We run interior demolition crews across many sites, own our machines and pay for their repairs.
We need a remote-controlled tracked demolition robot with a breaker, so that nobody stands under the work with a hand tool.

1. Volume and price: 100 machines a year, at no more than 75,000 euros each. Wearing parts must be replaceable without scrapping the structure around them.
2. Access: with the arm folded it drives through a doorway 780 mm wide and 2,000 mm high. The operator may carry the controls.
3. Mass: no more than 1,400 kg with its tool, for our hoists and trailers.
4. Supply: a 400 V, three-phase, 32 A site socket; 11 kW drive power.
5. Work: it carries a 105 kg tool and presses the chisel down with 3,000 N. It breaks a floor with the chisel upright 3.1 m from its turning centre, on any side, and turns without limit.
6. Breaking rate: at least 900 blows a minute.
7. Travel: at least 2 km/h on the level. It drives straight up and down a 25 degree ramp and stands on it with the power off.
8. Safety: the operator works at least 7 m away. There is a stop at the operator's hands and one on the machine, and nothing restarts by itself. A dead machine can still be turned by hand.
9. Environment: outdoors and in concrete dust. Electrical enclosures to IP54. Dust must be washed out of the cooling system without opening an oil line.
10. Tool hoses: our fleet uses half-inch flat-face couplings to ISO 16028.
11. Maker: a plate fabricator with welding and a small machine shop, which buys its hydraulics. It has no casting or forging tooling, and its press brake cannot fold deep, narrow channels.

---

**What the doorway and the long reach ask**

The doorway fixes the width, and the floor at 3.1 m fixes the arm. Together they make a narrow machine that wants to fall over. I calculate with an estimated 1,234 kg, although my budget is 1,090 kg. The weight is then 12.1 kN.

The tracks are 150 mm wide, with their centres 312 mm from the middle, so the machine is 774 mm wide. The hull between them is 430 mm wide inside. Motor, bell housing and pump are 794 mm long in line, so they can't lie across it. They don't fit under the turret hood either, which is about 690 mm long. They lie lengthwise and low in the hull, on rubber mounts. The sponsons over the tracks hold the oil tank on the right and the cooler on the left.

**Standing up at full stretch**

Stretched out, the centre of mass is estimated 623 mm from the slewing axis. The tracks end 387 mm to the side. A counterweight 600 mm behind the axis would need about 295 kg, and the machine would weigh 1,529 kg, over the limit. Four folding outriggers win: their pads land about 810 mm ahead or behind and 800 mm to the side.

If one foot takes 60% of the weight, 7.3 kN at 0.554 m from its hinge asks 4.0 kN m. A cylinder of 63 mm bore at 180 bar pushes 56 kN. On its shortest working lever of 81 mm that gives 4.5 kN m. Each leg is two folded halves of 6 mm S355 welded along the back, because the brake can't fold the channel in one piece.

**An arm that is short in the doorway and long on the floor**

Arm 1 is 830 mm between pins, the next link 1,319 mm and arm 3 875 mm. With the chisel upright on the floor this reaches 3.04 m, which is too short. A fixed link 400 mm longer would reach, but would stick out 400 mm further when parked. I make the middle link a telescope with 400 mm of stroke, which reaches 3.45 m.

The inner tube is 90 x 10 mm and stands on edge, so two of its four bronze pads share the weight. About 2.9 kN m at the collar gives 2.9e6 x 60 / 3.34e6 = 52 MPa. Shims take up the wear.

**What each cylinder has to hold**

All figures are at 180 bar.

- **Arm 1:** at its lowest, 49 degrees above level, and with the rest stretched out level, the arm and tool weigh on the pivot with (105 x 0.3 + 109 x 1.45 + 64 x 2.7 + 105 x 3.6) x 9.81 = 7.3 kN m. The 90 mm cylinder pulls 92 kN on its shortest lever of 119 mm, or 11 kN m. Its 40 mm pins see 114,500 / (2 x 1,257) = 46 MPa in shear when it pushes.
- **Arm 2:** about 5.5 kN m is needed. A 70 mm cylinder pushes 69 kN on its shortest lever of 0.206 m, or 14 kN m, and pulls 9.6 kN m.
- **Telescope:** about 200 kg hanging plumb and the feed force ask 5 kN even if they are added together. A 40 mm cylinder pulls 13.8 kN.
- **Arm 3:** the feed asks 3.0 x 0.98 = 2.9 kN m and the weight 1.7 kN m the other way. At the shortest lever of 111 mm the 63 mm cylinder gives 6.2 kN m pushing and 4.2 kN m pulling.
- **Tool:** 105 kg at about 0.5 m asks 0.5 kN m. Cylinder, rocker and link give an estimated 2.25 kN m curled right in and 4 kN m over most of the swing.

**Turning without limit**

Hoses that wind up would limit the turn, so a rotary union with a slip ring passes oil, 24 V and data. A 540 mm four-point ball ring carries the turret. A 250 cm3 motor at 120 bar gives 477 N m, and 77 teeth on 14 make it 2.6 kN m before losses. On a floor 5 degrees out of level the stretched arm asks about 0.7 kN m. Two hand screws on the motor release the brake and open a bypass, so a dead turret can be pushed round.

**Tracks and the ramp**

On a 25 degree ramp each track needs 1,234 x 9.81 x 0.423 / 2 x 0.1195 = 306 N m. The wheel motors are rated at 500 N m and their spring brakes hold 600 N m. At 320 degrees a second the machine does 2.4 km/h. Steel sprocket plates are clamped between aluminium wheel halves, so worn teeth are changed alone. A jack screw tensions each track. A recoil spring would spare the belt some shocks, but the price rules it out.

**Eleven kilowatts shared out**

A 28 cm3 pump at 1,460 rpm gives 41 L/min. At 180 bar that would take 12.3 kW, so the pump has power control. The breaker uses 25 L/min at 125 bar, or 5.2 kW, and strikes 1,000 times a minute. One valve bank in the hull serves tracks and outriggers, and one on the turret serves slewing, arm and breaker. Each brake motor drains straight to the tank, away from the back pressure of the return line.

**Plate, pins and what wears**

At 100 a year, cast arms would need patterns that the maker doesn't have and the price can't carry. Chassis, turret and arms are laser-cut plate and sawn tube in S355, folded where needed and welded. Pivot holes are bored or reamed after welding, and the slewing ring's seats are faced then, because weld shrinkage would spoil them. Motors, cylinders, valves, ring and tracks are bought.

A plain pin in a reamed fork works loose under the breaker, and then the weldment must be rebored. Here each end of the pin is a cone. Its cap drives a slit sleeve up the cone and locks the pin in the fork. Movement stays in greased bronze bushes, which are pressed out and replaced.

**Hoses, cables and stopping**

Arm hoses run through guides along arm 1 and hang in loops that give the telescope its stroke. The breaker's hoses end in ISO 16028 couplings. The supply cable arrives between the rear outriggers, and a boom holds it clear of the tracks once it is turned into the boom's eye; the model still shows it lying on the floor.

The control lead is 20 m long, because 10 m wouldn't let the operator stand 7 m away in front of the machine. Both stop buttons act on a two-channel safety relay, which drops two contactors in series and cuts every solenoid's supply. Only the start button brings it back. Holding valves and spring brakes keep the joints still. There are no encoders: the operator steers by eye, which also saves cost.

**Putting it together and getting back in**

The chassis is welded, machined and painted first. Tank fittings, cooler, valves and electrical box follow, then the running gear. The power pack is built on the rear belly plate and raised into the hull. Outriggers, ring and turret, hood, arms and breaker come next, and the cable boom last.

The cooler draws out sideways with its grille, on slack hoses, to be washed. The rear covers slide out sideways from under the turret. Two hand holes open the tank.

**Check against the brief**

1. Price: not costed; bought parts, material and hours must be added up against the 75,000 euros before release. Welded plate, screw-tensioned tracks and steering by eye serve it. Replaceable bushes, shims, pads and sprockets: met; worn tyres have to be stripped off their wheels and cured on anew.
2. Doorway: height met, at about 1,625 mm. The width is 774 mm as drawn, but each belt can wander 2 mm outward on its wheels, which makes 778 mm. That it stays within 780 mm isn't shown: the tolerances of the welded hull and the belts must be set to fit the last 2 mm. The outriggers must be fully shut and the control box in the operator's hands, since in its cradle its grip stands a few millimetres outside the tracks. At best 3 mm a side remain, so the operator must drive straight.
3. Mass: met by estimate, at 1,234 kg. That is 13% over my own budget.
4. Supply and 11 kW: met; the motor draws about 21 A.
5. Tool load and reach: met by calculation, with 3.45 m upright. Turning without limit: met, through the rotary union and slip ring. Feed at full reach: to be tested on the outriggers. Long reach is only for level ground and lowered outriggers; otherwise the machine can tip, and protection against that is missed. Switches on the outriggers and the arm and a tilt sensor must block slewing and reaching out until it stands safely, and lifting the outriggers until the arm is drawn in; the tilt limit and the moves left free for travel have to be worked out. Astern, the arm must be carried high to clear the cable boom, and that clearance is to be tested. Pressing upward at full stretch is beyond the arm 1 cylinder, so ceilings are worked with the arm drawn in.
6. Blows: met, 1,000 a minute by rating.
7. Speed: met, 2.4 km/h. Ramp: torque and brakes suffice; grip is to be tested. Balance must first be worked out for the arm's travelling position, because the tracks stand only from 160 mm behind the middle to 480 mm ahead of it, and then be tested too.
8. Distance: met all round. About 18 m of the lead's 20 m remain after its drop to the floor and rise to the hand. In front it must first run past the machine, because it leaves at the rear: with arm 1 at its lowest and all else level, elbow, telescope, arm 3 and breaker reach 0.78 + 1.71 + 0.88 + 0.95 = 4.3 m from the turning centre. From the rear, out round the outriggers' pads and back in, and past the chisel to the operator, that asks at most 0.8 + 2 x 0.9 + 4.3 + 7 = 13.9 m. A 10 m lead would leave about 8 m, which is 5.9 m too short. Stops, restarting by the start button alone, and turning by hand: to be tested.
9. IP54: the inlet is rated IP65, the motor and the control box are to be ordered to IP54, the gasketed boxes miss it as drawn, because the cables don't fill their grommets (16 mm for the motor's in a 27 mm bore), so sealing glands must replace these before the boxes are tested, and the hull itself is vented. Washing the cooler: met.
10. Couplings: met.
11. Maker's limits: met for plate work, folding and turning; the pinion, the moulded rubber and the circuit boards must come from outside.

The long hose loops can snag on rubble. That is the price of the telescope, but a torn hose sprays hot oil under pressure, and protection against that is missed. Elastic straps must hold the loops up off the floor and a burst-proof sleeve must wrap them. Where the straps are tied, how far they stretch and what room the sleeve needs have to be worked out, and both tried over the arm's whole movement.

**Tipping and torn hoses**

The model that follows has neither the switches and sensor against tipping nor the hoses' straps and sleeve yet. Both changes hold up its release, because each trouble can hurt someone.

design.py (build123d, millimetres) builds the pieces and their assembly, and ends with product, the parts list, where each made piece names the folder of its shop programs. Its other words: bodies: what moves as one, the first standing still; joins: how the copies of a body hold; joints: a tree, each at 0 in the pose drawn; stops: copies that meet at the end of a range; loops: pins that close a linkage; couples: gears, screws, belts and cables; rolls: how it runs on the floor; cables: drawn only; order: each copy with the way it comes from, and how far; show: about six seconds of the product at work; along: threaded on before the wire is fixed; digs: goes into the ground; yearly: how many are made in a year; spec: the ratings, loads, sizes and flows of such a product; drives: what moves each axis; tools: tool points with their payload. Part 1 of 6:

FILE: design.py
"""Tracked demolition robot: 11 kW electro-hydraulic, endless slew, three-part arm with telescope, breaker."""

import math
from collections import namedtuple
from functools import cache

from build123d import *


# ---------------------------------------------------------------- sizes
# Fits
PIN_PLAY, HUB_PLAY, BUSH_PRESS, SLEEVE_PRESS, WELD_GAP, END_PLAY = 0.05, 0.04, 0.07, 0.03, 0.3, 1
CLEAR = {3: 3.4, 4: 4.5, 5: 5.5, 6: 6.6, 8: 9, 10: 11, 12: 13.5, 16: 17.5}  # clearance holes, ISO 273
PITCH = {5: 0.8, 6: 1, 8: 1.25, 10: 1.5, 12: 1.75, 14: 1.5, 16: 2, 20: 1.5, 33: 2}  # ISO 261; the ports' threads are fine
CORE = {5: 4.2, 6: 5, 8: 6.8, 10: 8.5, 12: 10.2, 14: 12.5, 16: 14, 20: 18.5, 33: 31}
BIG_PIN, MID_PIN, LEG_PIN = 40, 30, 25
CLINCH_HOLE, STANDOFF_HOLE = 6.4, 4.2  # self-clinching M5 nuts and M3 standoffs
CAP = {BIG_PIN: (64, 10, 10), MID_PIN: (54, 7, 8), LEG_PIN: (40, 7, 8)}  # diameter, thickness, screw
BUSH = {BIG_PIN: (48, 35, 60), MID_PIN: (36, 20, 46), LEG_PIN: (31, 25, 39)}  # seat, length, flange
BUSH_FLANGE, BUSH_CLOSES, PIN_THREAD, KEY_HEIGHT = 3, 0.05, 20, 3.3  # a bush's bore closes as it is pressed in
CONE_L, CONE_DROP, CONE_DRAW, SLIT = 12, 2.6, 1, 1.5  # a pin's tapered ends, and how far its caps stand off the fork
NIPPLE, NIPPLE_THREAD, GREASE_HOLE, GREASE_AT, PLUG_D = 6, 9, 3, {BIG_PIN: 24, MID_PIN: 10}, 20

# Tracks and wheels
TRACK_Y, TRACK_W, BELT_T, TREAD_H, TREAD_W, TRACK_LUGS = 312, 150, 11, 12, 30, 42
LUG_H, LUG_W, LUG_FOOT, LUG_TIP = 18, 26, 40, 22  # inner lugs with steel cores
CORD = 3.5  # under the belt's inner face; there the lugs' pitch and the sprocket's are both 62.6
END_WHEEL_X, ROAD_WHEEL_X, DRIVE_R, TYRE_R, RIM_R = 480, 160, 116, 102, 85
WHEEL_W, TYRE_W, DISH_R, DISH_DEPTH = 110, 40, 70, 22
WHEEL_Y = TRACK_Y - WHEEL_W / 2
DRIVE_Z, ROAD_Z = BELT_T + TREAD_H + DRIVE_R, BELT_T + TREAD_H + TYRE_R
IDLER_Z = DRIVE_Z + DRIVE_R - TYRE_R
BEARING_BORE, BEARING_D, BEARING_W, BEARING_RING, BEARING_PRESS = 25, 52, 15, 33.6, 0.02  # 6205
SPACER, CAP_RECESS, WASHER_T = (32, 3), (44, 16.5), 8
BEARING_Z = (DISH_DEPTH, WHEEL_W - DISH_DEPTH - BEARING_W)
WHEEL_CAP_D, WHEEL_CAP_H, WHEEL_BOLT_R, NOTCH_W, NOTCH_FLOOR = 96, 22, 38, 22, 12
AXLE_COLLAR, AXLE_SPIGOT, AXLE_WASHER_T = 60, 32, 10
IDLER_FLANGE, IDLER_BOLTS, IDLER_SLACKEN, IDLER_TIGHTEN = (120, 20), 64, 45, 15  # slid forward, the idler lets the track's lugs over the wheels
JACK_X, JACK_BLOCK, JACK_L = -370, (20, 36, 25), 100
RIM_SCREWS, RIM_SCREW_R, RIM_SINK = 12, 95, (14, 9)
SPROCKET_T, TOOTH_ROOT, TOOTH_TIP = (WHEEL_W - 2 * TYRE_W) / 2, (95, 26), (113, 19)  # radius and width; a tooth stands on each screw
DRIVE_PILOT, DRIVE_PILOT_L, WHEEL_GROOVE_R = 152, 40, TYRE_R - LUG_H - 2
HUB_D, HUB_FLANGE_D, HUB_FLANGE_T, HUB_LENGTH, HUB_BOLT_R = 56, 112, 20, 62, 43
TRACK_SHAFT, TRACK_KEY, TRACK_MOTOR_D, TRACK_FLANGE_T, TRACK_BOLTS = 32, 10, 96, 15, 96
TRACK_OIL_Z, TRACK_DRAIN_Z = -130, -60  # along a track motor: the middle of its two working ports, and its case drain

# Chassis
SIDE_Y, SIDE_T, END_X, END_T, DECK_Z, DECK_T = 360, 6, 615, 8, 555, 12
SPONSON_Z, SPONSON_T, EAR_X, EAR_Z, EAR_SLOT = 320, 6, 665, 515, (635, 410, 26, 100)
HULL_Y, HULL_T, BELLY_Z, BELLY_T, BELLY_X, END_Z = 225, 10, 75, 5, 540, 190
INNER_X, INNER_Y, UNDER_DECK = END_X - END_T, HULL_Y - HULL_T, DECK_Z - DECK_T
LOUVRE_X, LOUVRE_Z, LOUVRE_L, LOUVRE_W, LOUVRE_PITCH, LOUVRES = 470, 434, 180, 11, 16, 12
GRILLE, GRILLE_T, GRILLE_BOLTS = (270, 222), 4, (250, 180)
BAY_X, BAY_L, BAY_W, SHELF_Z, SHELF_T, FOOT_BOLTS = 455, 240, 400, 403, 8, (100, 340)
RAIL_L, RAIL_W, RAIL_T, BELLY_BOLT_X = 1030, 26, 10, (120, 400)
VENTS, VENT_L, VENT_PITCH, SPANNER_NOTCH = 16, 90, 20, 28
COVER_Z, COVER_T, COVER_L, COVER_W, COVER_X, COVER_SLOPE, COVER_POST_Y, POST_D = 614, 3, 252, 644, 451, 60, 270, 20
REAR_BAY_L, REAR_POSTS = 270, (160, 592)  # the posts stand outside the hood
FILTER_AT, FILTER_D, FILTER_BOLTS, FILTER_BEARING, FILTER_PORT, RETURN_HOLE = (-205, -292), 70, 94, 112, (52, 28), 36
FILLER_AT = (520, -290)  # under the front cover
SUCTION_AT, STRAINER, PORT_D = (130, 392), (64, 120), 33
SENSOR_AT, LEAK_AT, DRAIN_X, BAFFLE_H, BAFFLE_CUT = (100, 460), (50, 460), 575, 150, 75  # the sensor trips with 36 of oil over the strainer
CASE_DRAINS_X, CASE_DRAINS_Z = (300, 255, -140), 445  # the right track's, the left track's and the slew motor's enter the tank under its lowest oil level
TANK_Y, TANK_Z = -(HULL_Y + SIDE_Y - SIDE_T) / 2, (SPONSON_Z + SPONSON_T + UNDER_DECK) / 2
TANK_HOLE, TANK_COVER, TANK_GASKET_T, TANK_SEAL_T = (76, 160), (120, 204, 6), 2, 1.7  # a hand hole in each end; its gasket free and squeezed
COOLER, COOLER_FAN, COOLER_BOLTS, COOLER_PORT, HOSE_HOLE = (220, 190, 63), (184, 52), (202, 120), (92, 76), (60, 385)
INLET, INLET_BOLTS, INLET_HOLE, STOP_THREAD = (104, 170, 96), 132, 36, 22
INLET_STOP, INLET_SWITCH, INLET_FLAP, STOP_COLLAR = (0, 97), (0, 40), (0, -16), 14
STOP_SEAT = INLET[2] + STOP_COLLAR

# Outriggers, in the leg's own plane: x outward from the hinge, y up
LEG_AT, LEG_SKEW, LEG_SWING, LEG_ON_FLOOR, FRONT_LEG_SAG = (716, 252, 245), 10, 112, 105, 7
LEG_W, LEG_T, LEG_BEND_R, LEG_HEEL_R = 120, 6, 20, 42
LEG_BACK, LEG_TOE = ((-162, 175), (12, 660)), (78, 520)
LEG_BASE_PIN, LEG_ROD_PIN, LEG_BOSS_D, LEG_BOSS_T = (-44, 127), (25, 505), 46, 10
LEG_STRAPS, LEG_STRAP_L = (12, 330), 120
PAD_L, PAD_W, PAD_T, PAD_R, SOLE_T, PAD_BOLTS = 180, 170, 27, 18, 6, (100, 142)
PAD_LIP, BACKING_T = 4, 8
LEG_LUG_GAP, LEG_LUG_T, LEG_LUG_R, LEG_LUG_FOOT, LEG_HUB_D, LEG_HUB_L = 62, 12, 33, -28, 48, 100
LEG_LUG_HOLLOW = (-9, 76, -26)  # room for the barrel as the leg comes down
SPINE_T, SPINE_L, SPINE_H, LEG_SHELF_T, LEG_SHELF_W, GUSSET_Y, GUSSET_T = 20, 115, 130, 12, 320, 140, 10
SHELF_WING, END_RIB_W = (12, 90), 50  # a leg shelf's length at the hull's wall, and where it has narrowed

# Cable boom
BOOM_D, BOOM_SWING, BOOM_RISE, BOOM_FOOT, BOOM_NECK, BOOM_L, BOOM_BEND_R = 22, 24, 41, 90, 100, 680, 100
HANGER_L, HANGER_H, HANGER_T, CRADLE_OUT = 220, 70, 8, 20
EYE_D, EYE_R, EYE_LAP, EYE_LEGS, EYE_LEAN, EYE_SPLAY = 12, 34, 40, (186, 160), 16, 13
EYE_BENDS = (90 + EYE_LEAN + BOOM_RISE, 90 + EYE_LEAN - BOOM_RISE)
SOCKET_D, SOCKET_WALL, CRADLE_AT, CRADLE_W, CRADLE_T, CRADLE_LIP, CRADLE_BOLTS = 32, 4.5, 400, 130, 3, 58, ((50, -40), (50, 40))
CONTROL_BOX, CONTROL_FOOT, CONTROL_STOP, STICK_Y = (150, 300, 120), -40, (0, 70), 90
LEAD_COIL, LEAD_TURNS = (-1700, -900, 240), 10  # what the control box's 20 m of lead have to spare: centre and radius
CONTROL_FACE = CONTROL_FOOT + CONTROL_BOX[0]

# Power pack
MOTOR_FACE_X, MOTOR_L, MOTOR_D, MOTOR_HEIGHT, MOTOR_FEET, MOTOR_FOOT_X = -105, 440, 260, 132, (178, 216), 178  # IEC 132 B35
MOTOR_FLANGE, MOTOR_FLANGE_T, MOTOR_SPIGOT, MOTOR_BOLT_R, MOTOR_SHAFT, MOTOR_FOOT_T = 300, 14, 230, 132.5, 38, 16
BELL_L, PUMP_PILOT, PUMP_BOLTS, PUMP_SHAFT = 150, 101.6, 146, 22  # SAE B
MOUNT_D, MOUNT_H, MOUNT_Y, MOTOR_BAR_T, MOTOR_BAR_W = 50, 25, 160, 10, 50
MOTOR_Z = BELLY_Z + BELLY_T + MOUNT_H + MOTOR_BAR_T + MOTOR_HEIGHT

# Electrics
BOX_T, LID_H, BOX_H, BOX_FOOT_T, BOX_FOOT_W, LID_POST_D = 2, 22, 132, 6, 30, 12
MAIN_BOX, TURRET_BOX, MAIN_POSTS, TURRET_POSTS = (256, 300), (130, 200), ((15, -136), (15, 136)), ((-53, 0), (53, 0))
BOARD, BOARD_HOLES, BOARD_T, STANDOFF_H = (90, 170), (82, 162), 1.6, 8
PLUGS = {"supply": (-28, 68), "control": (6, 70), "aux": (-35, 35.5), "valves": (-35, -22), "slip ring": (-14, -68), "inputs": (12, -66), "run": (34, 23)}
MAIN_BOARD_X, DIN_X, DIN_L, DIN_BOLTS = 73, -FOOT_BOLTS[0] / 2, 280, 264
RAIL_UNITS = {"Fuse terminals": (-123.5, 26, 76, 68), "Phase relay": (-98.5, 22, 90, 70), "Safety relay": (-75, 22.5, 96, 94),  # place, width, length, height
              "Line contactor": (-40.5, 45, 80, 88), "Terminal block": (0, 34, 60, 66), "Motor starter": (40.5, 45, 110, 88),
              "Control fuses": (71.5, 16, 76, 68), "Supply terminals": (98, 36, 60, 66), "Fan fuse": (121, 8, 76, 68)}
SUPPLY, SUPPLY_PLACE, SUPPLY_BOLTS, SUPPLY_EAR_T = (262, 90, 44), (200, 240), (248, 60), 2
TURRET_BOX_AT, TURRET_BOX_BOLTS, GROMMET_HOLE, GROMMET_BORE, GROMMET_Y, GROMMET_Z = (-350, -175), (108, 170), 32, 27, 40, 60
EARTH_STUD, EARTH_SCREW, RING_T, GASKET_T, GASKET_W = (70, 120), (0, -175), 0.8, 3, 6
INLET_Z = SHELF_Z + SHELF_T + BOX_FOOT_T + GROMMET_Z

# Slew and turret
RING_D, RING_SPLIT, RING_H, RING_STEP, INNER_BOLT_R, OUTER_BOLT_R, RING_BOLTS = 540, 462, 45, 5, 216, 252, (12, 16)
RING_SEAT_D, RING_SEAT_BORE, RING_SEAT_T, SEAT_CUT, DISC_CUT, PILOT_PLAY = 500, 396, 12, 3, 2, 0.1  # both seats are faced after welding, down beside their pilots
PLUG_WELD_D, PLUG_WELD_R, RIB_X, RIB_H, RIB_T = 8, 241, 180, 60, 10
RING_Z, INNER_RACE_D = DECK_Z + RING_SEAT_T - SEAT_CUT, RING_SPLIT - 1
MODULE, RING_TEETH, PINION_TEETH, SHIFT, BACKLASH, PINION_W, PINION_BEARING = 5, 77, 14, 0.4, 0.3, 36, -120
PINION_R, PINION_ADDENDUM, ROOT_FILLET = MODULE * (RING_TEETH - PINION_TEETH) / 2, 0.8, 1.4  # its tips pass through the motor's seat
SLEW_PILOT, SLEW_SEAT, SLEW_BOLTS, SLEW_JOURNAL = 82.55, 82.6, 106.4, 40  # SAE A
SLEW_MOTOR_D, SLEW_DRAIN_Z, UNION_DRAIN_Z = 84, 160, -35  # the case drain's ports: over the motor's flange, and from the union's
SPLINES, SPLINE_CORE, SPLINE_D, SPLINE_W, SPLINE_CORNER = 6, 28, 34, 7, 0.5  # ISO 14, centred on its core
DISC_D, DISC_T, DISC_Z = 560, 20, RING_Z + RING_H + RING_STEP - DISC_CUT
TURRET_Z, FLOOR_T, FLOOR_X = DISC_Z + DISC_T, 8, -462
UNION_D, UNION_BOLT_R, UNION_HEAD_D, DRIVER_T, DRIVER_BOLTS, DRIVER_LIFT, PEG_AT, FORK_W = 110, 66, 84, 5, 64, 2, (-110, 0), 19
NECK_D, NECK_FLATS, NECK_H, UNION_OIL_Z, UNION_SIGNAL_Z = 46, 38, 80, (660, 696), 672  # the spindle's neck and its ports
CHEEK_Y, CHEEK_T, CHEEK_R, CHEEK_FOOT, CHEEK_HEEL = 139, 20, 52, (50, 228), 60
ANCHOR_Y, ANCHOR_T, ANCHOR_R, ANCHOR_RISE, ANCHOR_WINDOWS = 55, 15, 38, 14, ((90, 46, 18, (-125, 675)), (44, 70, 18, (0, 679)))
CROSS_BEAM, CROSS_BEAM_X = (100, 50, 6, 9), 110  # width, height, wall, corner
BANK_AT, KEY_HOLE_BEARING, GEAR_NIPPLE_AT = (-270, 160), -150, (66, 184)

# Hood: the side face, from the front foot over the top to the rear foot
HOOD_Y, HOOD_TOP_Y, HOOD_T, HOOD_BEND_R, HOOD_BEVEL = 272, 215, 2, 2, 56
HOOD_SIDE = ((25, 640), (25, 705), (-168, 914), (-590, 988), (-605, 870), (-481, 660), (-460, 640))
HOOD_NOTCH = ((128, -185), (55, -305))  # half width at x
PANEL = ((-62, 688, 45), (-85, 790, 60), (-195, 886, 70), (-572, 950, 48), (-562, 812, 70), (-446, 680, 50))
PANEL_SCREWS, PANEL_LAP = ((-275, 888), (-480, 922), (-170, 698), (-410, 693)), 24
HOOD_SCREWS, HOOD_LUG = ((-8, 660), (-385, 660)), (40, 46, 8)

# Arm 1, in its own plane: x from the pivot to the elbow
PIVOT, ARM1_L, ARM1_ANGLE = (235, 700), 830, 144
ARM1 = ((-54, -40, 48), (440, -222, 150), (882, -35, 46), (882, 56, 48), (450, 7, 200), (-54, 60, 52))
ARM1_Y, ARM1_T, STRIP_T, STRIP_W, STRIP_TRIM = 92, 8, 8, 22, 62
ARM1_BOSS_Y, ARM1_BOSS_L, ARM1_BOSS_D, PIVOT_BOSS_D = 90, 45, 70, 76
WEB_FROM, WEB_L, WEB_NOTCH, TORQUE_TUBE = 95, 350, (104, 75), (101.6, 6)
LIFT_BASE, LIFT_ROD, ARM2_BASE = (-440, 705), (250, -50), (485, -45)
GUIDES, GUIDE_W, GUIDE_H, GUIDE_L, GUIDE_T = ((310, -130, -5), (625, -72, 14)), 72, 56, 25, 4

# Arm 2 and telescope: x from the elbow along the tubes
ARM2_ANGLE, TUBE_V, TELE_STROKE = 7, 80, 400
OUTER, INNER = (110, 6, 9), (90, 10, 9)  # side, wall, corner; both seamless
OUTER_U, INNER_U = (45, 1074), (140, 1205)
FIN, FIN_T = ((45, 0, 0), (980, 0, 0), (860, 68, 12), (118, 72, 12), (45, 28, 0)), 10
ARM2_Y, ARM2_T, ARM2_HUB_D, ARM2_HUB_L, ARM2_ROD, TELE_BASE = 74, 12, 76, 173, (1000, -65), (-22, 80)
TAIL = ((-58, -52, 52), (60, -52, 50), (150, 25, 60), (290, 62, 10), (290, 96, 10), (130, 126, 40), (-58, 126, 12))
BRIDGE_L, BRIDGE_T = 92, 6
FLANGE_W, FLANGE_R, FLANGE_T, SLIDE_T, SLIDE_ROOM, SLIDE_PLAY = 164, 34, 12, 20, 4, 0.4
WEAR_PAD, PAD_SHIM_T, BUTTON_SHIM_T = (60, 10), 2, 1.2  # shims of 0.3 to 3 are chosen to suit the tubes, and changed as the bronze wears
PAD_PLATE_T, COLLAR_BOLT_R, WIPER_W, WIPER_T, WIPER_GRIP = 4, 86, 116, 3, 0.4
PAD_FACE, PAD_LENGTH = (INNER[0] + SLIDE_PLAY) / 2, SLIDE_T - 0.5
BUTTON_U, BUTTON_D, BUTTON_SPIGOT = 40, 58, 20
HEAD_Y, HEAD_T, HEAD_RING_D, HEAD_RING_T, HEAD_END = 60, 15, 92, 11, (130, 12)
ELBOW2, ARM3_ROD = (1309, 160), (1237, -30)
HOSE_COVER, HOSE_COVER_T, HOSE_COVER_U = ((5.5, 138), (5.5, 110), (58, 110), (76, 54)), 3, (175, 790)
COVER_LUG_U, COVER_LUG, COVER_LUG_Y = (200, 690), (32, 42, 10), 32

# Arm 3: x from its pivot to the tool's
ARM3_ANGLE, ARM3_L, ARM3_TUBE, ARM3_TUBE_U, ARM3_T = -42.5, 875, (80, 5, 10), (50, 734), 12
TILT_BASE, ARM3_BASE, ROCKER_PIVOT = (-5, 105), (788, -85), (767, 0)
ARM3_HUB_D, TIP_HUB_D, ARM3_HUB_L = 84, 56, 113

# Linkage and tool: x from the tool's pivot along the holder
ROCKER_L, ROCKER_ANGLE, ROCKER_R, LINK_R, LINK_T, LINK_WEB = 212, 3, 40, 33, 20, (110, 8)
TOOL_ANGLE, LINK_PIN, HITCH, NOSE_BAR = -24, (239, -6), ((9, -68), (246, -68)), (260, -302)
STAYS, STAY_D, STAY_WASHER, NOSE_TUBE = ((80, 22), (137, -28)), 26, (37, 12, 3), (42.4, 5)
BRACKET_Y, BRACKET_T, BRACKET_BOSS_D, SEAT_V, SEAT_T, SEAT_L = 133, 12, 50, -125, 15, 210
BREAKER_U, BREAKER_L, BREAKER_BOLTS = 103, 665, (96, 84)
BREAKER = ((0, 146, 130), (110, 156, 138), (262, 164, 144), (300, 150, 132), (505, 100, 100), (630, 92, 92))  # down the axis: length, width
PISTON_D, PISTON_L, PISTON_STROKE = 46, 250, 40
CHISEL_D, CHISEL_L, CHISEL_TOP, CHISEL_POINT, CHISEL_FLOAT, CHISEL_FLAT, CHISEL_FILLET, CHISEL_PLAY = 42, 390, 424, 45, 30, 12, 4, 0.3
CHISEL_HEAD, THRUST_PLAY, PISTON_OVERRUN = (32, 36), 1, 8  # under its head the chisel has a shoulder of 45 degrees, which the breaker's thrust ring seats
RETAINER_AT, RETAINER_D, RETAINER_L, RETAINER_END, KEEPER = (585, 22.5), 20, 70, -39, (6, 60)

# Cylinders; the ends of their strokes are the joints' stops. The barrel's length, the rod's pin when shut and the valve count from the base pin.
Ram = namedtuple("Ram", "bore rod barrel length shut stroke pin valve greased", defaults=[90])  # greased: the bearing of its eyes' nipples
LIFT_CYLINDER = Ram(90, 40, 105, 470, 534, 356, BIG_PIN, 150)
ARM2_CYLINDER = Ram(70, 40, 85, 668, 730, 532, BIG_PIN, 510, -90)
ARM3_CYLINDER = Ram(63, 36, 75, 528, 614, 334, MID_PIN, 250)
TILT_CYLINDER = ARM3_CYLINDER._replace(shut=592, stroke=372)
LEG_CYLINDER = Ram(63, 36, 73, 330, 384, 223, LEG_PIN, 115, -90)  # its lever is 91 as the pad lands and 81 at full swing
TELE_CYLINDER = Ram(40, 25, 50, 1165, INNER_U[1] - TELE_BASE[0], TELE_STROKE, MID_PIN, None)
CYLINDER_PISTON, CYLINDER_CAP, CAP_SEAM, VALVE_BLOCK = 36, 42, 64, (70, 40, 26)
LEG_VALVE_BLOCK, PORT_PITCH, LEG_PORT_PITCH, PORT_DEPTH = (70, 50, 30), 36, 26, 10

# Hoses
# All but the suction hose are compact hose for 225 bar, which bends to a radius of 70 (1/2 inch), 50 (3/8), 45 (5/16) and 40 (1/4 and less).
ARM_HOSE, BREAKER_HOSE, LEG_HOSE, TRACK_HOSE, SUCTION_HOSE, SIGNAL_HOSE, SECTION_PITCH, PORT_X, PORT_Z = 16, 21, 12, 14, 42, 9, 36, 22, 114
End = namedtuple("End", "thread flats length")
HOSE_END = {LEG_HOSE: End(14, 19, 38), TRACK_HOSE: End(16, 22, 42), ARM_HOSE: End(16, 22, 46), BREAKER_HOSE: End(20, 27, 52)}  # threads of pitch 1.5
Elbow = namedtuple("Elbow", "reach leg r nut ferrule")
ELBOW_END = {LEG_HOSE: Elbow(38, 46, 18, 16, 22), BREAKER_HOSE: Elbow(56, 66, 30, 22, 32)}
FERRULE_WALL, SPOT_DEPTH, SPOT_ROOM = 2.5, 3, 9  # a port's spot face: its depth, and its width over the hose end's flats
BANK_BODY, BANK_OIL_PORTS, BANK_SIGNAL_PORT = (90, 84, 18), ((8, 45), (8, 81)), (-135, 34)
COUPLING_AT, COUPLING_ANGLE, COUPLING_PITCH, COUPLING_OUT, COUPLING_T, COUPLING_ENDS = (1003, 11), -57, 78, 36, 8, (-50, 136)
GUARD_AT, GUARD_R, GUARD_D, GUARD_FROM, GUARD_ANGLE, GUARD_LEAN, GUARD_TURNS = (20, -194, 802), 190, 64, -38, 90, 8, 9
CRIMP_L, STRAP_AT, STRAP_R = 80, (604, 133, 1321), 34

BOTTOM = (Align.CENTER, Align.CENTER, Align.MIN)
TOP = (Align.CENTER, Align.CENTER, Align.MAX)


# ---------------------------------------------------------------- plane geometry
def polar(r, angle, about=(0, 0)):
    return about[0] + r * math.cos(math.radians(angle)), about[1] + r * math.sin(math.radians(angle))


def heading(a, b):
    return math.degrees(math.atan2(b[1] - a[1], b[0] - a[0]))


def span(a, b):
    return math.dist(a[:2], b[:2])


def grid(dx, dy, about=(0, 0)):
    return [(about[0] + i * dx / 2, about[1] + j * dy / 2) for i in (-1, 1) for j in (-1, 1)]


def circle_of(r, count, start=0):
    return [polar(r, start + 360 * k / count) for k in range(count)]


def turn_at(a, b, c):
    """The angle by which the way a, b, c turns left at b."""
    return (heading(b, c) - heading(a, b) + 180) % 360 - 180


def shifted(points, by, closed=True):
    """The polygon's sides moved to their left, each by its own amount if by is a list."""
    count = len(points)
    by = by if isinstance(by, list) else [by] * count
    out = []
    for k, p in enumerate(points):
        ahead, behind = heading(p, points[(k + 1) % count]), heading(points[k - 1], p)
        if not closed and k in (0, count - 1):
            out.append(polar(by[k], (behind if k else ahead) + 90, p))
            continue
        turn = math.radians(ahead - behind)
        out.append(polar((by[k - 1] * math.cos(turn) - by[k]) / math.sin(turn), behind, polar(by[k - 1], behind + 90, p)))
    return out


def face_of(runs):
    """A face from corners, each (point,) or an arc (start, middle, end), with straight sides between them."""
    edges = []
    for run, after in zip(runs, runs[1:] + runs[:1]):
        if len(run) == 3:
            edges.append(Edge.make_three_point_arc(*run))
        if span(run[-1], after[0]) > 1e-6:
            edges.append(Edge.make_line(run[-1], after[0]))
    face = Face(Wire(edges))
    return face if face.normal_at().Z > 0 else -face


def rounded(*corners):
    """A polygon through corners (x, y) or (x, y, radius)."""
    runs = []
    for k, p in enumerate(corners):
        before, after, r = corners[k - 1], corners[(k + 1) % len(corners)], p[2] if len(p) > 2 else 0
        turn, way = turn_at(before, p, after), heading(before, p)
        side, back = math.copysign(90, turn), r * math.tan(math.radians(abs(turn) / 2))
        centre = polar(r, way + side, polar(-back, way, p))
        runs.append([polar(r, way - side + turn * f, centre) for f in (0, 0.5, 1)] if r else [p[:2]])
    return face_of(runs)


def wrapped(*circles):
    """The outline of a band drawn anticlockwise round circles (x, y, radius); a negative radius is a hollow."""
    normals = [heading(a, b) - math.degrees(math.acos((a[2] - b[2]) / span(a, b))) for a, b in zip(circles, circles[1:] + circles[:1])]
    runs = []
    for k, c in enumerate(circles):
        sweep = (normals[k] - normals[k - 1]) % 360 - (360 if c[2] < 0 else 0)
        runs.append([polar(c[2], normals[k - 1] + sweep * f, c) for f in (0, 0.5, 1)] if c[2] else [c[:2]])
    return face_of(runs)


def folded(points, t, r):
    """The section of a sheet that lies to the left of points and is bent to the inner radius r."""
    turns = [0] + [turn_at(*points[k:k + 3]) for k in range(len(points) - 2)] + [0]
    near = [(*p[:2], (r + t * (a > 0)) * bool(a)) for p, a in zip(points, turns)]
    far = [(*p, (r + t * (a < 0)) * bool(a)) for p, a in zip(shifted(points, t, closed=False), turns)]
    return rounded(*near, *far[::-1])


def gear(teeth, addendum, dedendum, thinner):
    """Involute teeth of 20 degrees, the first on +x."""
    pitch = MODULE * teeth / 2
    base, root, tip = pitch * math.cos(math.radians(20)), pitch + MODULE * (SHIFT - dedendum), pitch + MODULE * (SHIFT + addendum)
    involute = lambda r: math.sqrt((r / base) ** 2 - 1) - math.acos(base / r)
    thick = MODULE * (math.pi / 2 + 2 * SHIFT * math.tan(math.radians(20))) - thinner
    half = lambda r: math.degrees(thick / 2 / pitch + involute(pitch) - involute(max(r, base)))
    low = max(root, base)
    levels = [low + (tip - low) * f for f in ((0, 0.12, 0.35, 0.68, 1) if root < base else (0, 0.5, 1))]
    runs = []
    for k in range(teeth):
        for side in (-1, 1):
            flank = [polar(r, 360 * k / teeth + side * half(r)) for r in levels]
            foot = [polar(root + (low - root) * f, 360 * k / teeth + side * (half(root) + math.degrees(ROOT_FILLET * w / root))) for f, w in ((0, 1), (0.3, 0.3), (1, 0))]
            arcs = [foot] * (root < base) + [flank[i:i + 3] for i in range(0, len(flank) - 1, 2)]
            runs += arcs if side < 0 else [arc[::-1] for arc in arcs[::-1]]
    return face_of(runs)


def turned(*profile):
    """A half section through (radius, z), to revolve about z."""
    return Plane.XZ * rounded(*profile)


def drill(points, d, z=0, depth=None):
    """Holes along z in the part being built: right through, or depth down from z."""
    with Locations(*[(*p[:2], z) for p in points]):
        Cylinder(d / 2, depth or 3000, align=TOP if depth else Align.CENTER, mode=Mode.SUBTRACT)


def blind_thread(d, depth):
    """(radius, depth) along a tapped hole, from its mouth to the drill's point."""
    r, drilled = CORE[d] / 2, depth + 3 * PITCH[d]
    return [(d / 2, 0), (d / 2, depth), (r, depth), (r, drilled), (0, drilled + 0.6 * r)]


def tap(points, d, z, depth):
    """Blind threads down from z in the part being built."""
    for p in points:
        revolve(Pos(*p, z) * turned((0, 0), *[(r, -down) for r, down in blind_thread(d, depth)]), Axis((*p, 0), (0, 0, 1)), mode=Mode.SUBTRACT)


def cross_hole(at, direction, d, length=20):
    """A hole along direction in the part being built, its middle at at."""
    with Locations(Plane(at, z_dir=direction)):
        Cylinder(d / 2, length, mode=Mode.SUBTRACT)


def plate(outline, t, holes=None, windows=()):
    """A flat piece on z = 0: holes is {diameter: centres}, windows are faces."""
    with BuildPart() as part:
        with BuildSketch():
            add(outline)
            for window in windows:
                add(window, mode=Mode.SUBTRACT)
            for d, centres in (holes or {}).items():
                with Locations(*[c[:2] for c in centres]):
                    Circle(d / 2, mode=Mode.SUBTRACT)
        extrude(amount=t)
    return part.part


def oblong(length, width, r=0, about=(0, 0)):
    low_left, high_left, low_right, high_right = grid(length, width, about)
    return rounded(*[(*p, r) for p in (low_left, low_right, high_right, high_left)])


def disc(d):
    return Face(Wire.make_circle(d / 2))


def sleeve(d, bore, length, nipple=None, edge=1):
    """A turned boss or hub on z = 0, with a lead-in at both mouths; at the height nipple it is tapped on its -x side."""
    with BuildPart() as part:
        Cylinder(d / 2, length, align=BOTTOM)
        drill([(0, 0)], bore)
        chamfer(part.edges().filter_by(GeomType.CIRCLE), edge)
        if nipple:
            cross_hole((-d / 2, 0, nipple), (1, 0, 0), NIPPLE, d)
    return part.part


def tube(d, wall, length):
    with BuildPart() as part:
        with BuildSketch():
            Circle(d / 2)
            Circle(d / 2 - wall, mode=Mode.SUBTRACT)
        extrude(amount=length)
    return part.part


def square_tube(section, length):
    side, wall, r = section
    with BuildPart() as part:
        with BuildSketch():
            RectangleRounded(side, side, r)
            RectangleRounded(side - 2 * wall, side - 2 * wall, max(r - wall, 0.5), mode=Mode.SUBTRACT)
        extrude(amount=length)
    return part.part


def pan(points, t, r, angle, rise, sides=None):
    """A sheet whose outside is the anticlockwise polygon on z = 0, its sides folded up by angle to the height rise."""
    count, a = len(points), math.radians(angle)
    sides = range(count) if sides is None else sides
    setback = (r + t) * math.tan(a / 2)
    base = shifted(points, [setback * (k in sides) for k in range(count)])
    length = (rise - t * math.cos(a)) / math.sin(a) - setback
    with BuildPart() as part:
        extrude(rounded(*base), t)
        for k in sides:
            p, q = base[k], base[(k + 1) % count]
            along = (Vector(q) - Vector(p)).normalized()
            out, hinge, gap = along.cross(Vector(0, 0, 1)), Vector(*p, r + t), t / 2
            mitres = [math.tan(math.radians(turn_at(points[j - 1], points[j], points[(j + 1) % count])) / 2) * (other in sides)
                      for j, other in ((k, (k - 1) % count), ((k + 1) % count, (k + 1) % count))]
            root = Plane(Vector(p) + along * gap, x_dir=along, z_dir=out) * rounded((0, 0), (0, -t), (span(p, q) - t, -t), (span(p, q) - t, 0))
            revolve(root.moved(Pos(0, 0, -root.bounding_box().min.Z)), Axis(hinge, -along), angle)
            inward = Vector(0, 0, math.cos(a)) - out * math.sin(a)
            flat = Plane(hinge - inward * (r + t), x_dir=-along, z_dir=inward)
            flare = lambda y, m: (r * math.sin(a) + y * math.cos(a)) * m - gap
            flange = rounded((flare(0, mitres[0]), 0), (flare(length, mitres[0]), length),
                             (-span(p, q) - flare(length, mitres[1]), length), (-span(p, q) - flare(0, mitres[1]), 0))
            extrude(flat * flange, t, dir=inward)
    return part.part


# ---------------------------------------------------------------- places
def upright(at=(0, 0), angle=0):
    """A frame in the robot's middle plane: x forward, y up, z to the robot's right."""
    return Location((at[0], 0, at[1]), (90, 0, angle))


def spot(frame, at, z=0):
    return tuple((frame * Pos(at[0], at[1], z)).position)


def seen(frame, at):
    """A link's point as (x, z) of the robot."""
    return spot(frame, at)[::2]


def way(frame, x, y, z=0):
    return tuple((frame * Pos(x, y, z)).position - frame.position)


def pair(frame, inner, t):
    """Two like plates of thickness t, inner from the middle: the right one, then the left."""
    return [frame * Pos(0, 0, inner), frame * Pos(0, 0, -inner - t)]


def ends(frame, at, out):
    """Two round pieces on one axis, each facing outward: the right one, then the left."""
    return [frame * Pos(*at, out), frame * Pos(*at, -out) * Rot(180, 0, 0)]


def on(frames, points, z=0):
    return [f * Pos(*p[:2], z) for f in (frames if isinstance(frames, list) else [frames]) for p in points]


WORLD, SIDE, OVER = Location(), upright(), Rot(180, 0, 0)
ARM1_AT = upright(PIVOT, ARM1_ANGLE)
ARM2_AT = upright(seen(ARM1_AT, (ARM1_L, 0)), ARM2_ANGLE)
ARM3_AT = upright(seen(ARM2_AT, ELBOW2), ARM3_ANGLE)
TOOL_AT = upright(seen(ARM3_AT, (ARM3_L, 0)), TOOL_ANGLE)
ROCKER_AT = upright(seen(ARM3_AT, ROCKER_PIVOT), ROCKER_ANGLE)
KNUCKLE = seen(ROCKER_AT, (ROCKER_L, 0))
LINK_L = round(span(KNUCKLE, seen(TOOL_AT, LINK_PIN)), 2)
LINK_EYES = [(0, 0), (LINK_L, 0)]
LINK_AT = upright(KNUCKLE, heading(KNUCKLE, seen(TOOL_AT, LINK_PIN)))
ON_EDGE = ARM2_AT * Pos(0, TUBE_V) * Rot(0, 90, 0) * Rot(0, 0, 45)
RIDGE = TUBE_V + OUTER[0] / math.sqrt(2) - OUTER[2] * (math.sqrt(2) - 1)
BREAKER_AT = TOOL_AT * Pos(BREAKER_U, SEAT_V - SEAT_T) * Rot(90, 0, 0)
CORNERS = ((1, -1), (1, 1), (-1, -1), (-1, 1))
LUGS_AT = [Location(Plane((i * LEG_AT[0], j * LEG_AT[1], LEG_AT[2]), x_dir=out, z_dir=out.cross(Vector(0, 0, 1))))
           for i, j in CORNERS for out in [Vector(i * math.sin(math.radians(LEG_SKEW)), j * math.cos(math.radians(LEG_SKEW)), 0)]]
LEG_SAG = [FRONT_LEG_SAG * (i > 0) for i, _ in CORNERS]
LEGS_AT = [f * Rot(0, 0, -sag) for f, sag in zip(LUGS_AT, LEG_SAG)]
LEG_HEEL = polar(LEG_HEEL_R, heading((0, 0), LEG_TOE) - math.degrees(math.acos(LEG_HEEL_R / span((0, 0), LEG_TOE))))
LEG_BACK_ANGLE = heading(*LEG_BACK)
LEG_TIP = polar(LEG_BEND_R + 2 * LEG_T, LEG_BACK_ANGLE - 90, LEG_BACK[1])
SOLE_ANGLE = heading(LEG_TOE, LEG_TIP)
DRIVES_AT = ends(SIDE, (END_WHEEL_X, DRIVE_Z), WHEEL_Y)
AXLES = ((-END_WHEEL_X, IDLER_Z), (-ROAD_WHEEL_X, ROAD_Z), (ROAD_WHEEL_X, ROAD_Z))
WHEELS_AT = [f for axle in AXLES for f in ends(SIDE, axle, WHEEL_Y)]
IDLER_HOLES = [(0, j * IDLER_BOLTS / 2) for j in (-1, 1)]
PINION_AT = Rot(0, 0, PINION_BEARING) * Pos(PINION_R, 0, TURRET_Z)
MOTOR_AT = Location((MOTOR_FACE_X, 0, MOTOR_Z), (0, 90, 0)) * Rot(0, 0, 90)
MOTOR_BARS = [MOTOR_FACE_X - MOTOR_FOOT_X + k * MOTOR_FEET[0] / 2 for k in (-1, 1)]
MOUNTS = [(x, j * MOUNT_Y) for x in MOTOR_BARS for j in (-1, 1)]
BELLY_BOLTS = [(i * x, j * (INNER_Y - RAIL_W / 2)) for i in (-1, 1) for x in BELLY_BOLT_X for j in (-1, 1)]
LEG_SHELF_Z = LEG_AT[2] + LEG_LUG_FOOT
INLET_AT = Location(Plane((-END_X, 0, INLET_Z), x_dir=(0, -1, 0), z_dir=(-1, 0, 0)))
SOCKET_AT = Pos(-END_X - SPINE_L - SOCKET_D / 2, 0, LEG_SHELF_Z)
BOOM_AT = SOCKET_AT * Rot(0, 0, 180 + BOOM_SWING) * Rot(90, 0, 0)
BOOM_KNEE = polar(BOOM_BEND_R, 90 + BOOM_RISE, (BOOM_BEND_R, BOOM_NECK))
ALONG_BOOM = BOOM_AT * Pos(*BOOM_KNEE) * Rot(0, 0, BOOM_RISE)
HANGER_AT = ALONG_BOOM * Pos(CRADLE_AT, -BOOM_D / 2)
CRADLE = HANGER_AT * Pos(CRADLE_OUT, -HANGER_H) * Rot(90, 0, 0)
EYE_AT = ALONG_BOOM * Pos(BOOM_L - EYE_LAP / 2, (BOOM_D + EYE_D) / 2) * Rot(-EYE_SPLAY / 2, 0, 0)
MAIN_BOX_AT = Pos(-BAY_X, 0, SHELF_Z + SHELF_T + BOX_FOOT_T)
SMALL_BOX_AT = Location((*TURRET_BOX_AT, TURRET_Z), (0, 0, 90))
BOARDS_AT = [MAIN_BOX_AT * Pos(MAIN_BOARD_X, 0, BOX_T + STANDOFF_H), SMALL_BOX_AT * Pos(0, 0, BOX_T + STANDOFF_H)]
BANKS_AT = [Pos(BAY_X, 0, SHELF_Z + SHELF_T), Location((*BANK_AT, TURRET_Z), (0, 0, 90))]


def between(frame, base, rod):
    """Where a cylinder's barrel and rod lie when its eyes are at base and rod."""
    return [frame * Pos(*p) * Rot(0, 0, heading(base, rod)) for p in (base, rod)]


LIFT_AT = between(SIDE, LIFT_BASE, seen(ARM1_AT, LIFT_ROD))
RAM2_AT = between(SIDE, seen(ARM1_AT, ARM2_BASE), seen(ARM2_AT, ARM2_ROD))
RAM3_AT = between(SIDE, seen(ARM3_AT, ARM3_BASE), seen(ARM2_AT, ARM3_ROD))
TILT_AT = between(SIDE, seen(ARM3_AT, TILT_BASE), KNUCKLE)
TELE_AT = between(ARM2_AT, TELE_BASE, (INNER_U[1], TUBE_V))
LEG_RAMS_AT = [between(f, LEG_BASE_PIN, polar(span((0, 0), LEG_ROD_PIN), heading((0, 0), LEG_ROD_PIN) - sag)) for f, sag in zip(LUGS_AT, LEG_SAG)]

# Expander pins: diameter, the fork's width, and each copy's frame, place and body.
# At each end the cap drives a slit sleeve up the pin's cone and locks it in the fork, so that only the greased bush between moves.
PINS = {
    "Pivot pin": (BIG_PIN, 2 * (CHEEK_Y + CHEEK_T), [(SIDE, PIVOT, "turret")]),
    "Anchor pin": (BIG_PIN, 2 * (ANCHOR_Y + ANCHOR_T), [(SIDE, LIFT_BASE, "turret")]),
    "Arm 1 pin": (BIG_PIN, 2 * (ARM1_BOSS_Y + ARM1_BOSS_L), [(ARM1_AT, p, "arm 1") for p in (LIFT_ROD, ARM2_BASE, (ARM1_L, 0))]),
    "Arm 2 pin": (BIG_PIN, 2 * (ARM2_Y + ARM2_T), [(ARM2_AT, ARM2_ROD, "arm 2"), (ARM2_AT, ELBOW2, "telescope")]),
    "Tail pin": (MID_PIN, 2 * (ARM2_Y + ARM2_T), [(ARM2_AT, TELE_BASE, "arm 2")]),
    "Arm 3 pin": (MID_PIN, ARM3_TUBE[0] + 2 * ARM3_T, [(ARM3_AT, p, "arm 3") for p in (ARM3_BASE, TILT_BASE)]),
    "Linkage pin": (MID_PIN, 2 * (HEAD_Y + HEAD_T), [(ARM2_AT, ARM3_ROD, "telescope"), (ROCKER_AT, (0, 0), "rocker"), (ROCKER_AT, (ROCKER_L, 0), "rocker"),
                                                     (TOOL_AT, (0, 0), "tool"), (TOOL_AT, LINK_PIN, "tool")]),
    "Bracket pin": (MID_PIN, 2 * (BRACKET_Y + BRACKET_T), [(TOOL_AT, p, "tool") for p in (*HITCH, NOSE_BAR)]),
    "Leg pin": (LEG_PIN, LEG_W + 2 * LEG_BOSS_T, [(f, p, f"leg {k}") for k, f in enumerate(LEGS_AT, 1) for p in ((0, 0), LEG_ROD_PIN)]),
    "Lug pin": (LEG_PIN, LEG_LUG_GAP + 2 * LEG_LUG_T, [(f, LEG_BASE_PIN, "chassis") for f in LUGS_AT]),
}


def pin_length(name):
    return PINS[name][1] - 2 * CONE_DRAW


def pin_places(name):
    return [f * Pos(*p, -pin_length(name) / 2) for f, p, _ in PINS[name][2]]


def cap_places(d, lift=0):
    return [e for size, width, copies in PINS.values() if size == d for f, p, _ in copies for e in ends(f, p, width / 2 + CONE_DRAW + lift)]


# ---------------------------------------------------------------- chassis
INNER_BOLTS, PLUG_WELDS = circle_of(INNER_BOLT_R, RING_BOLTS[0], 180 / RING_BOLTS[0]), circle_of(PLUG_WELD_R, RING_BOLTS[0])
HOSE_HOLES = [(j * HOSE_HOLE[0], HOSE_HOLE[1]) for j in (-1, 1)]
FILTER_HOLES = [(i * FILTER_BOLTS / 2, 0) for i in (-1, 1)]
FILTER_SEAT = Location((*FILTER_AT, DECK_Z), FILTER_BEARING - 90)
RETURN_AT = polar(FILTER_PORT[0] + ELBOW_END[BREAKER_HOSE].reach, FILTER_BEARING, FILTER_AT)
CASE_DRAIN_HOLES = [(x, CASE_DRAINS_Z) for x in CASE_DRAINS_X]
SUPPLY_HOLES = grid(*SUPPLY_BOLTS, SUPPLY_PLACE)
TANK_BOLTS = [p for height in (62, TANK_HOLE[1] + 22) for p in grid(TANK_HOLE[0] + 22, height)]


def make_deck():
    bays = [oblong(length, BAY_W, 20, (i * BAY_X, 0)) for i, length in ((-1, REAR_BAY_L), (1, BAY_L))]
    filter_bolts = [spot(FILTER_SEAT, p) for p in FILTER_HOLES]
    return plate(oblong(2 * END_X, 2 * (SIDE_Y - SIDE_T)), DECK_T, windows=bays, holes={
        UNION_D + 2: [(0, 0)], FILTER_D + 2: [FILTER_AT], PORT_D: [FILLER_AT], RETURN_HOLE: [RETURN_AT],
        12: INNER_BOLTS, 8: circle_of(UNION_BOLT_R, 4, 45) + filter_bolts})


def make_ring_seat():
    """Seam and plug welded to the deck, then faced; the lip that is left centres the inner race."""
    with BuildPart() as part:
        add(plate(disc(RING_SEAT_D), RING_SEAT_T, {RING_SEAT_BORE: [(0, 0)], 12: INNER_BOLTS, PLUG_WELD_D: PLUG_WELDS}))
        drill([(0, 0)], INNER_RACE_D + PILOT_PLAY, RING_SEAT_T, SEAT_CUT)
    return part.part


def make_deck_rib():
    """With the hull's walls, the two make a frame under the slewing ring."""
    return plate(oblong(2 * INNER_Y, RIB_H), RIB_T)


def side_outline():
    half = [(EAR_X, SPONSON_Z, 10), (EAR_X, EAR_Z - 15, 20), (END_X, EAR_Z + 8, 6), (END_X, DECK_Z)]
    return rounded(*half, *[(-p[0], *p[1:]) for p in half[::-1]])


def lashing_slots():
    x, z, width, height = EAR_SLOT
    return [oblong(width, height, 8, (i * x, z)) for i in (-1, 1)]


def make_right_side():
    return plate(side_outline(), SIDE_T, windows=lashing_slots())


def make_left_side():
    at = (LOUVRE_X, LOUVRE_Z)
    return plate(side_outline(), SIDE_T, {6: grid(*GRILLE_BOLTS, at)}, lashing_slots() + [oblong(COOLER[0] + 4, COOLER[1] + 4, 8, at)])


def make_grille():
    """It carries the oil cooler, which draws out with it on its hoses to be washed."""
    louvres = [oblong(LOUVRE_L, LOUVRE_W, LOUVRE_W / 2, (0, (k - (LOUVRES - 1) / 2) * LOUVRE_PITCH)) for k in range(LOUVRES)]
    return plate(oblong(*GRILLE, 10), GRILLE_T, {CLEAR[6]: grid(*COOLER_BOLTS) + grid(*GRILLE_BOLTS)}, louvres)

def hull_side(holes, windows):
    half = [(BELLY_X, BELLY_Z), (INNER_X, END_Z), (INNER_X, UNDER_DECK)]
    slots = [oblong(CLEAR[16] + IDLER_SLACKEN + IDLER_TIGHTEN, CLEAR[16], CLEAR[16] / 2, ((IDLER_SLACKEN - IDLER_TIGHTEN) / 2 - END_WHEEL_X, IDLER_Z + z)) for _, z in IDLER_HOLES]
    drive = (END_WHEEL_X, DRIVE_Z)
    return plate(rounded(*half, *[(-x, z) for x, z in half[::-1]]), HULL_T, windows=slots + windows,
                 holes={AXLE_SPIGOT + 0.5: AXLES[1:], TRACK_MOTOR_D + 0.5: [drive], 10: grid(TRACK_BOLTS, TRACK_BOLTS, drive), **holes})


def make_right_hull():
    """The inner wall of the oil tank, which fills the right sponson."""
    return hull_side({STRAINER[0] + 2: [SUCTION_AT], 8: [(SUCTION_AT[0] + x, SUCTION_AT[1]) for x, _ in FILTER_HOLES], PLUG_D: [SENSOR_AT, LEAK_AT],
                      HOSE_END[LEG_HOSE].thread: CASE_DRAIN_HOLES}, [])


def make_left_hull():
    """Its windows lead the air from the belly's vents, past the motor, to the cooler's fan. The power supply sheds its heat into it."""
    return hull_side({5: SUPPLY_HOLES}, [oblong(190, 104, 20, (LOUVRE_X + 10, SHELF_Z + 70)), oblong(190, 58, 20, (LOUVRE_X + 10, SHELF_Z - 38)),
                          *[oblong(150, 170, 12, (i * 280, SHELF_Z + 20)) for i in (-1, 1)]])


def make_end_plate():
    half = [(HULL_Y, END_Z), (HULL_Y, SPONSON_Z), (SIDE_Y - SIDE_T, SPONSON_Z), (SIDE_Y - SIDE_T, UNDER_DECK)]
    return plate(rounded(*half, *[(-y, z) for y, z in half[::-1]]), END_T, {GROMMET_HOLE: HOSE_HOLES, 6: [(TANK_Y + y, TANK_Z + z) for y, z in TANK_BOLTS]},
                 [oblong(*TANK_HOLE, 20, (TANK_Y, TANK_Z))])


def make_rear_plate():
    with BuildPart() as part:
        add(make_end_plate())
        drill([(0, INLET_Z)], GROMMET_HOLE)
        drill([(j * INLET_BOLTS / 2, INLET_Z) for j in (-1, 1)], 8)
    return part.part


def make_sponson_floor():
    return plate(oblong(2 * INNER_X, SIDE_Y - SIDE_T - HULL_Y), SPONSON_T)


def make_tank_floor():
    """The drain lets the oil out over the front end of the track."""
    with BuildPart() as part:
        add(make_sponson_floor())
        drill([(DRAIN_X, 0)], PLUG_D)
    return part.part


def make_tank_cover():
    """Through the two, the tank is blasted, wiped out and inspected on both sides of its baffle, after its threads are cut."""
    return plate(oblong(*TANK_COVER[:2], 11), TANK_COVER[2], {CLEAR[6]: TANK_BOLTS})


def make_tank_gasket():
    return plate(oblong(*TANK_COVER[:2], 11), TANK_GASKET_T, {CLEAR[6]: TANK_BOLTS}, [oblong(*TANK_HOLE, 20)])


def make_tank_baffle():
    """The cut at its foot passes the pump's 41 L/min under 8 mm of head, so the oil stands alike on both sides."""
    width = SIDE_Y - SIDE_T - HULL_Y
    return plate(rounded((BAFFLE_CUT, 0), (width, 0), (width, BAFFLE_H), (0, BAFFLE_H), (0, BAFFLE_CUT)), SPONSON_T)


def make_shelf():
    return plate(oblong(160, 2 * INNER_Y), SHELF_T, {8: grid(*FOOT_BOLTS), 5: [EARTH_SCREW]})


def make_belly_rail():
    """The notches in its welded edge clear the tip of a track motor's screw."""
    notches = [oblong(16, 12, 4, (i * (END_WHEEL_X - TRACK_BOLTS / 2), RAIL_W / 2)) for i in (-1, 1)]
    return plate(oblong(RAIL_L, RAIL_W), RAIL_T, {10: [(x, 0) for x, y in BELLY_BOLTS if y > 0]}, notches)


LIP_L, LIP_ANGLE = span((BELLY_X, BELLY_Z), (INNER_X, END_Z)) - 4, heading((BELLY_X, BELLY_Z), (INNER_X, END_Z))
LIP = Plane((BELLY_X, 0, 0), x_dir=(0, 1, 0), z_dir=Vector(0, 0, 1).rotate(Axis.Y, -LIP_ANGLE))


def make_belly_hatch():
    """The front half of the belly; it comes off for the pump, the tank's fittings and the hoses. Its lip lets the cooling air in."""
    vents = [oblong(LOUVRE_W, VENT_L, LOUVRE_W / 2, ((k - (VENTS - 1) / 2) * VENT_PITCH, -28 - VENT_L / 2)) for k in range(VENTS)]
    with BuildPart() as part:
        extrude(Plane.XZ * folded([(END_PLAY, 0), (BELLY_X, 0), polar(LIP_L, LIP_ANGLE, (BELLY_X, 0))], BELLY_T, 8), INNER_Y - 1, both=True)
        drill([p for p in BELLY_BOLTS if p[0] > 0], CLEAR[10])
        extrude([LIP * vent for vent in vents], 2 * BELLY_T, both=True, mode=Mode.SUBTRACT)
    return part.part


def make_belly_plate():
    """The rear half carries the power pack. Notches in its lip let a spanner on to the idlers' screws."""
    notches = [oblong(2 * SPANNER_NOTCH, 2 * LIP_L, 8, (j * (INNER_Y - 1), -28 - LIP_L)) for j in (-1, 1)]
    with BuildPart() as part:
        add(make_belly_hatch())
        drill([(-x, y) for x, y in MOUNTS], CLEAR[10])
        extrude([LIP * notch for notch in notches], 2 * BELLY_T, both=True, mode=Mode.SUBTRACT)
    return part.part


def make_cover():
    with BuildPart() as part:
        low_left, high_left, low_right, high_right = grid(COVER_L, COVER_W)
        add(pan([low_left, low_right, high_right, high_left], COVER_T, COVER_T + 1, COVER_SLOPE, COVER_Z - DECK_Z - 0.5))
        drill([(0, j * COVER_POST_Y) for j in (-1, 1)], CLEAR[8])
    return part.part


def make_rear_cover():
    """One of two like halves, open at the inner end: it slides out sideways from under the turret, wherever that stands."""
    with BuildPart() as part:
        low_left, high_left, low_right, high_right = grid(COVER_L, COVER_W / 2 - END_PLAY, (0, COVER_W / 4 + END_PLAY / 2))
        add(pan([low_left, low_right, high_right, high_left], COVER_T, COVER_T + 1, COVER_SLOPE, COVER_Z - DECK_Z - 0.5, (1, 2, 3)))
        drill(grid(*REAR_POSTS)[1::2], CLEAR[8])
    return part.part


def tapped_rod(d, length, thread, depth, both=True, edge=(1, 1)):
    """A turned rod on z = 0 with a tapped hole in its upper end, or in both; its ends are bevelled by edge, across and along."""
    hole, (drop, run) = blind_thread(thread, depth), edge
    lower = hole[::-1] if both else [(0, 0)]
    with BuildPart() as part:
        revolve(turned(*lower, (d / 2 - drop, 0), (d / 2, run), (d / 2, length - run), (d / 2 - drop, length), *[(r, length - z) for r, z in hole]))
    return part.part


def make_cover_post():
    return tapped_rod(POST_D, COVER_Z - COVER_T - DECK_Z, 8, 18, both=False)


def make_jack_block():
    length, height, width = JACK_BLOCK
    return plate(oblong(height, width), length, {12: [(0, 0)]})


# ---------------------------------------------------------------- wheels
def make_wheel():
    seat, shoulder, outer = (BEARING_D - BEARING_PRESS) / 2, BEARING_D / 2 - 3, WHEEL_W - DISH_DEPTH
    half = [(shoulder, BEARING_Z[0] + BEARING_W), (seat, BEARING_Z[0] + BEARING_W), (seat, DISH_DEPTH + 1), (seat + 1, DISH_DEPTH),
            (DISH_R - 6, DISH_DEPTH), (DISH_R, 2), (DISH_R + 2, 0), (RIM_R - 1, 0), (RIM_R, 1), (RIM_R, TYRE_W), (WHEEL_GROOVE_R, TYRE_W)]
    with BuildPart() as part:
        revolve(turned(*half, *[(r, WHEEL_W - z) for r, z in half[::-1]]))
        tap(circle_of(WHEEL_BOLT_R, 4, 45), 8, outer, 18)
    return part.part


def make_tyre():
    with BuildPart() as part:
        revolve(turned((RIM_R, 0), (TYRE_R, 0, 4), (TYRE_R, TYRE_W, 4), (RIM_R, TYRE_W)))
    return part.part


def notched_holes(r, count, thread):
    """A circle of screw holes in the part being built, each head in a notch that is open to the rim."""
    notch = oblong(2 * NOTCH_W, NOTCH_W, NOTCH_W / 2, (r + NOTCH_W / 2, 0))
    extrude([Location((0, 0, NOTCH_FLOOR), (k + 0.5) * 360 / count) * notch for k in range(count)], NOTCH_W, mode=Mode.SUBTRACT)
    drill(circle_of(r, count, 180 / count), CLEAR[thread])


def make_wheel_cap():
    with BuildPart() as part:
        revolve(turned((0, WHEEL_CAP_H), (WHEEL_CAP_D / 2 - 2, WHEEL_CAP_H), (WHEEL_CAP_D / 2, WHEEL_CAP_H - 2), (WHEEL_CAP_D / 2, 0), (0, 0)))
        drill([(0, 0)], CAP_RECESS[0], CAP_RECESS[1], CAP_RECESS[1])
        notched_holes(WHEEL_BOLT_R, 4, 8)
    return part.part


AXLE_SHOULDER = WHEEL_Y - HULL_Y + BEARING_Z[0]
AXLE_END = WHEEL_Y - HULL_Y + BEARING_Z[1] + BEARING_W - 0.5


def wheel_seat():
    """(radius, z) along an axle from its neck, over the bearings' seat, to the foot of the tapped hole in its end."""
    seat = BEARING_BORE / 2
    return [(22, AXLE_SHOULDER - 10), (16, AXLE_SHOULDER - 4), (16, AXLE_SHOULDER), (seat, AXLE_SHOULDER), (seat, AXLE_END - 1), (seat - 1, AXLE_END),
            *[(r, AXLE_END - z) for r, z in blind_thread(10, 20)]]


def make_axle():
    """z = 0 bears on the hull; a screw from inside draws the spigot into its hole."""
    spigot, collar, low = AXLE_SPIGOT / 2, AXLE_COLLAR / 2, 1 - HULL_T
    with BuildPart() as part:
        revolve(turned(*[(r, low + z) for r, z in blind_thread(16, 28)[::-1]], (spigot - 1, low), (spigot, low + 1), (spigot, 0), (collar - 1, 0), (collar, 1),
                       (collar, 24), (22, 32), *wheel_seat()))
    return part.part


def make_idler_axle():
    """Its flange takes the track's pull. It slides on the hull, where two screws clamp it, and the jack screw bears on its rim."""
    r, t = IDLER_FLANGE[0] / 2, IDLER_FLANGE[1]
    with BuildPart() as part:
        revolve(turned((0, 0), (r - 1, 0), (r, 1), (r, t - 1), (r - 1, t), (23, t), (22, t + 3), *wheel_seat()))
        drill(IDLER_HOLES, 16, t, t)
    return part.part


def make_bearing_spacer():
    return tube(*SPACER, BEARING_Z[1] - BEARING_Z[0] - BEARING_W)


def make_axle_washer():
    return plate(disc(AXLE_COLLAR), AXLE_WASHER_T, {CLEAR[16]: [(0, 0)]})


def make_end_washer():
    return plate(disc(33), WASHER_T, {CLEAR[10]: [(0, 0)]})


def make_hub_washer():
    return plate(disc(52), WASHER_T, {CLEAR[10]: [(0, 0)]})


TOOTH_ANGLES = [(k + 0.5) * 360 / RIM_SCREWS for k in range(RIM_SCREWS)]
RIM_HOLES = [polar(RIM_SCREW_R, angle) for angle in TOOTH_ANGLES]
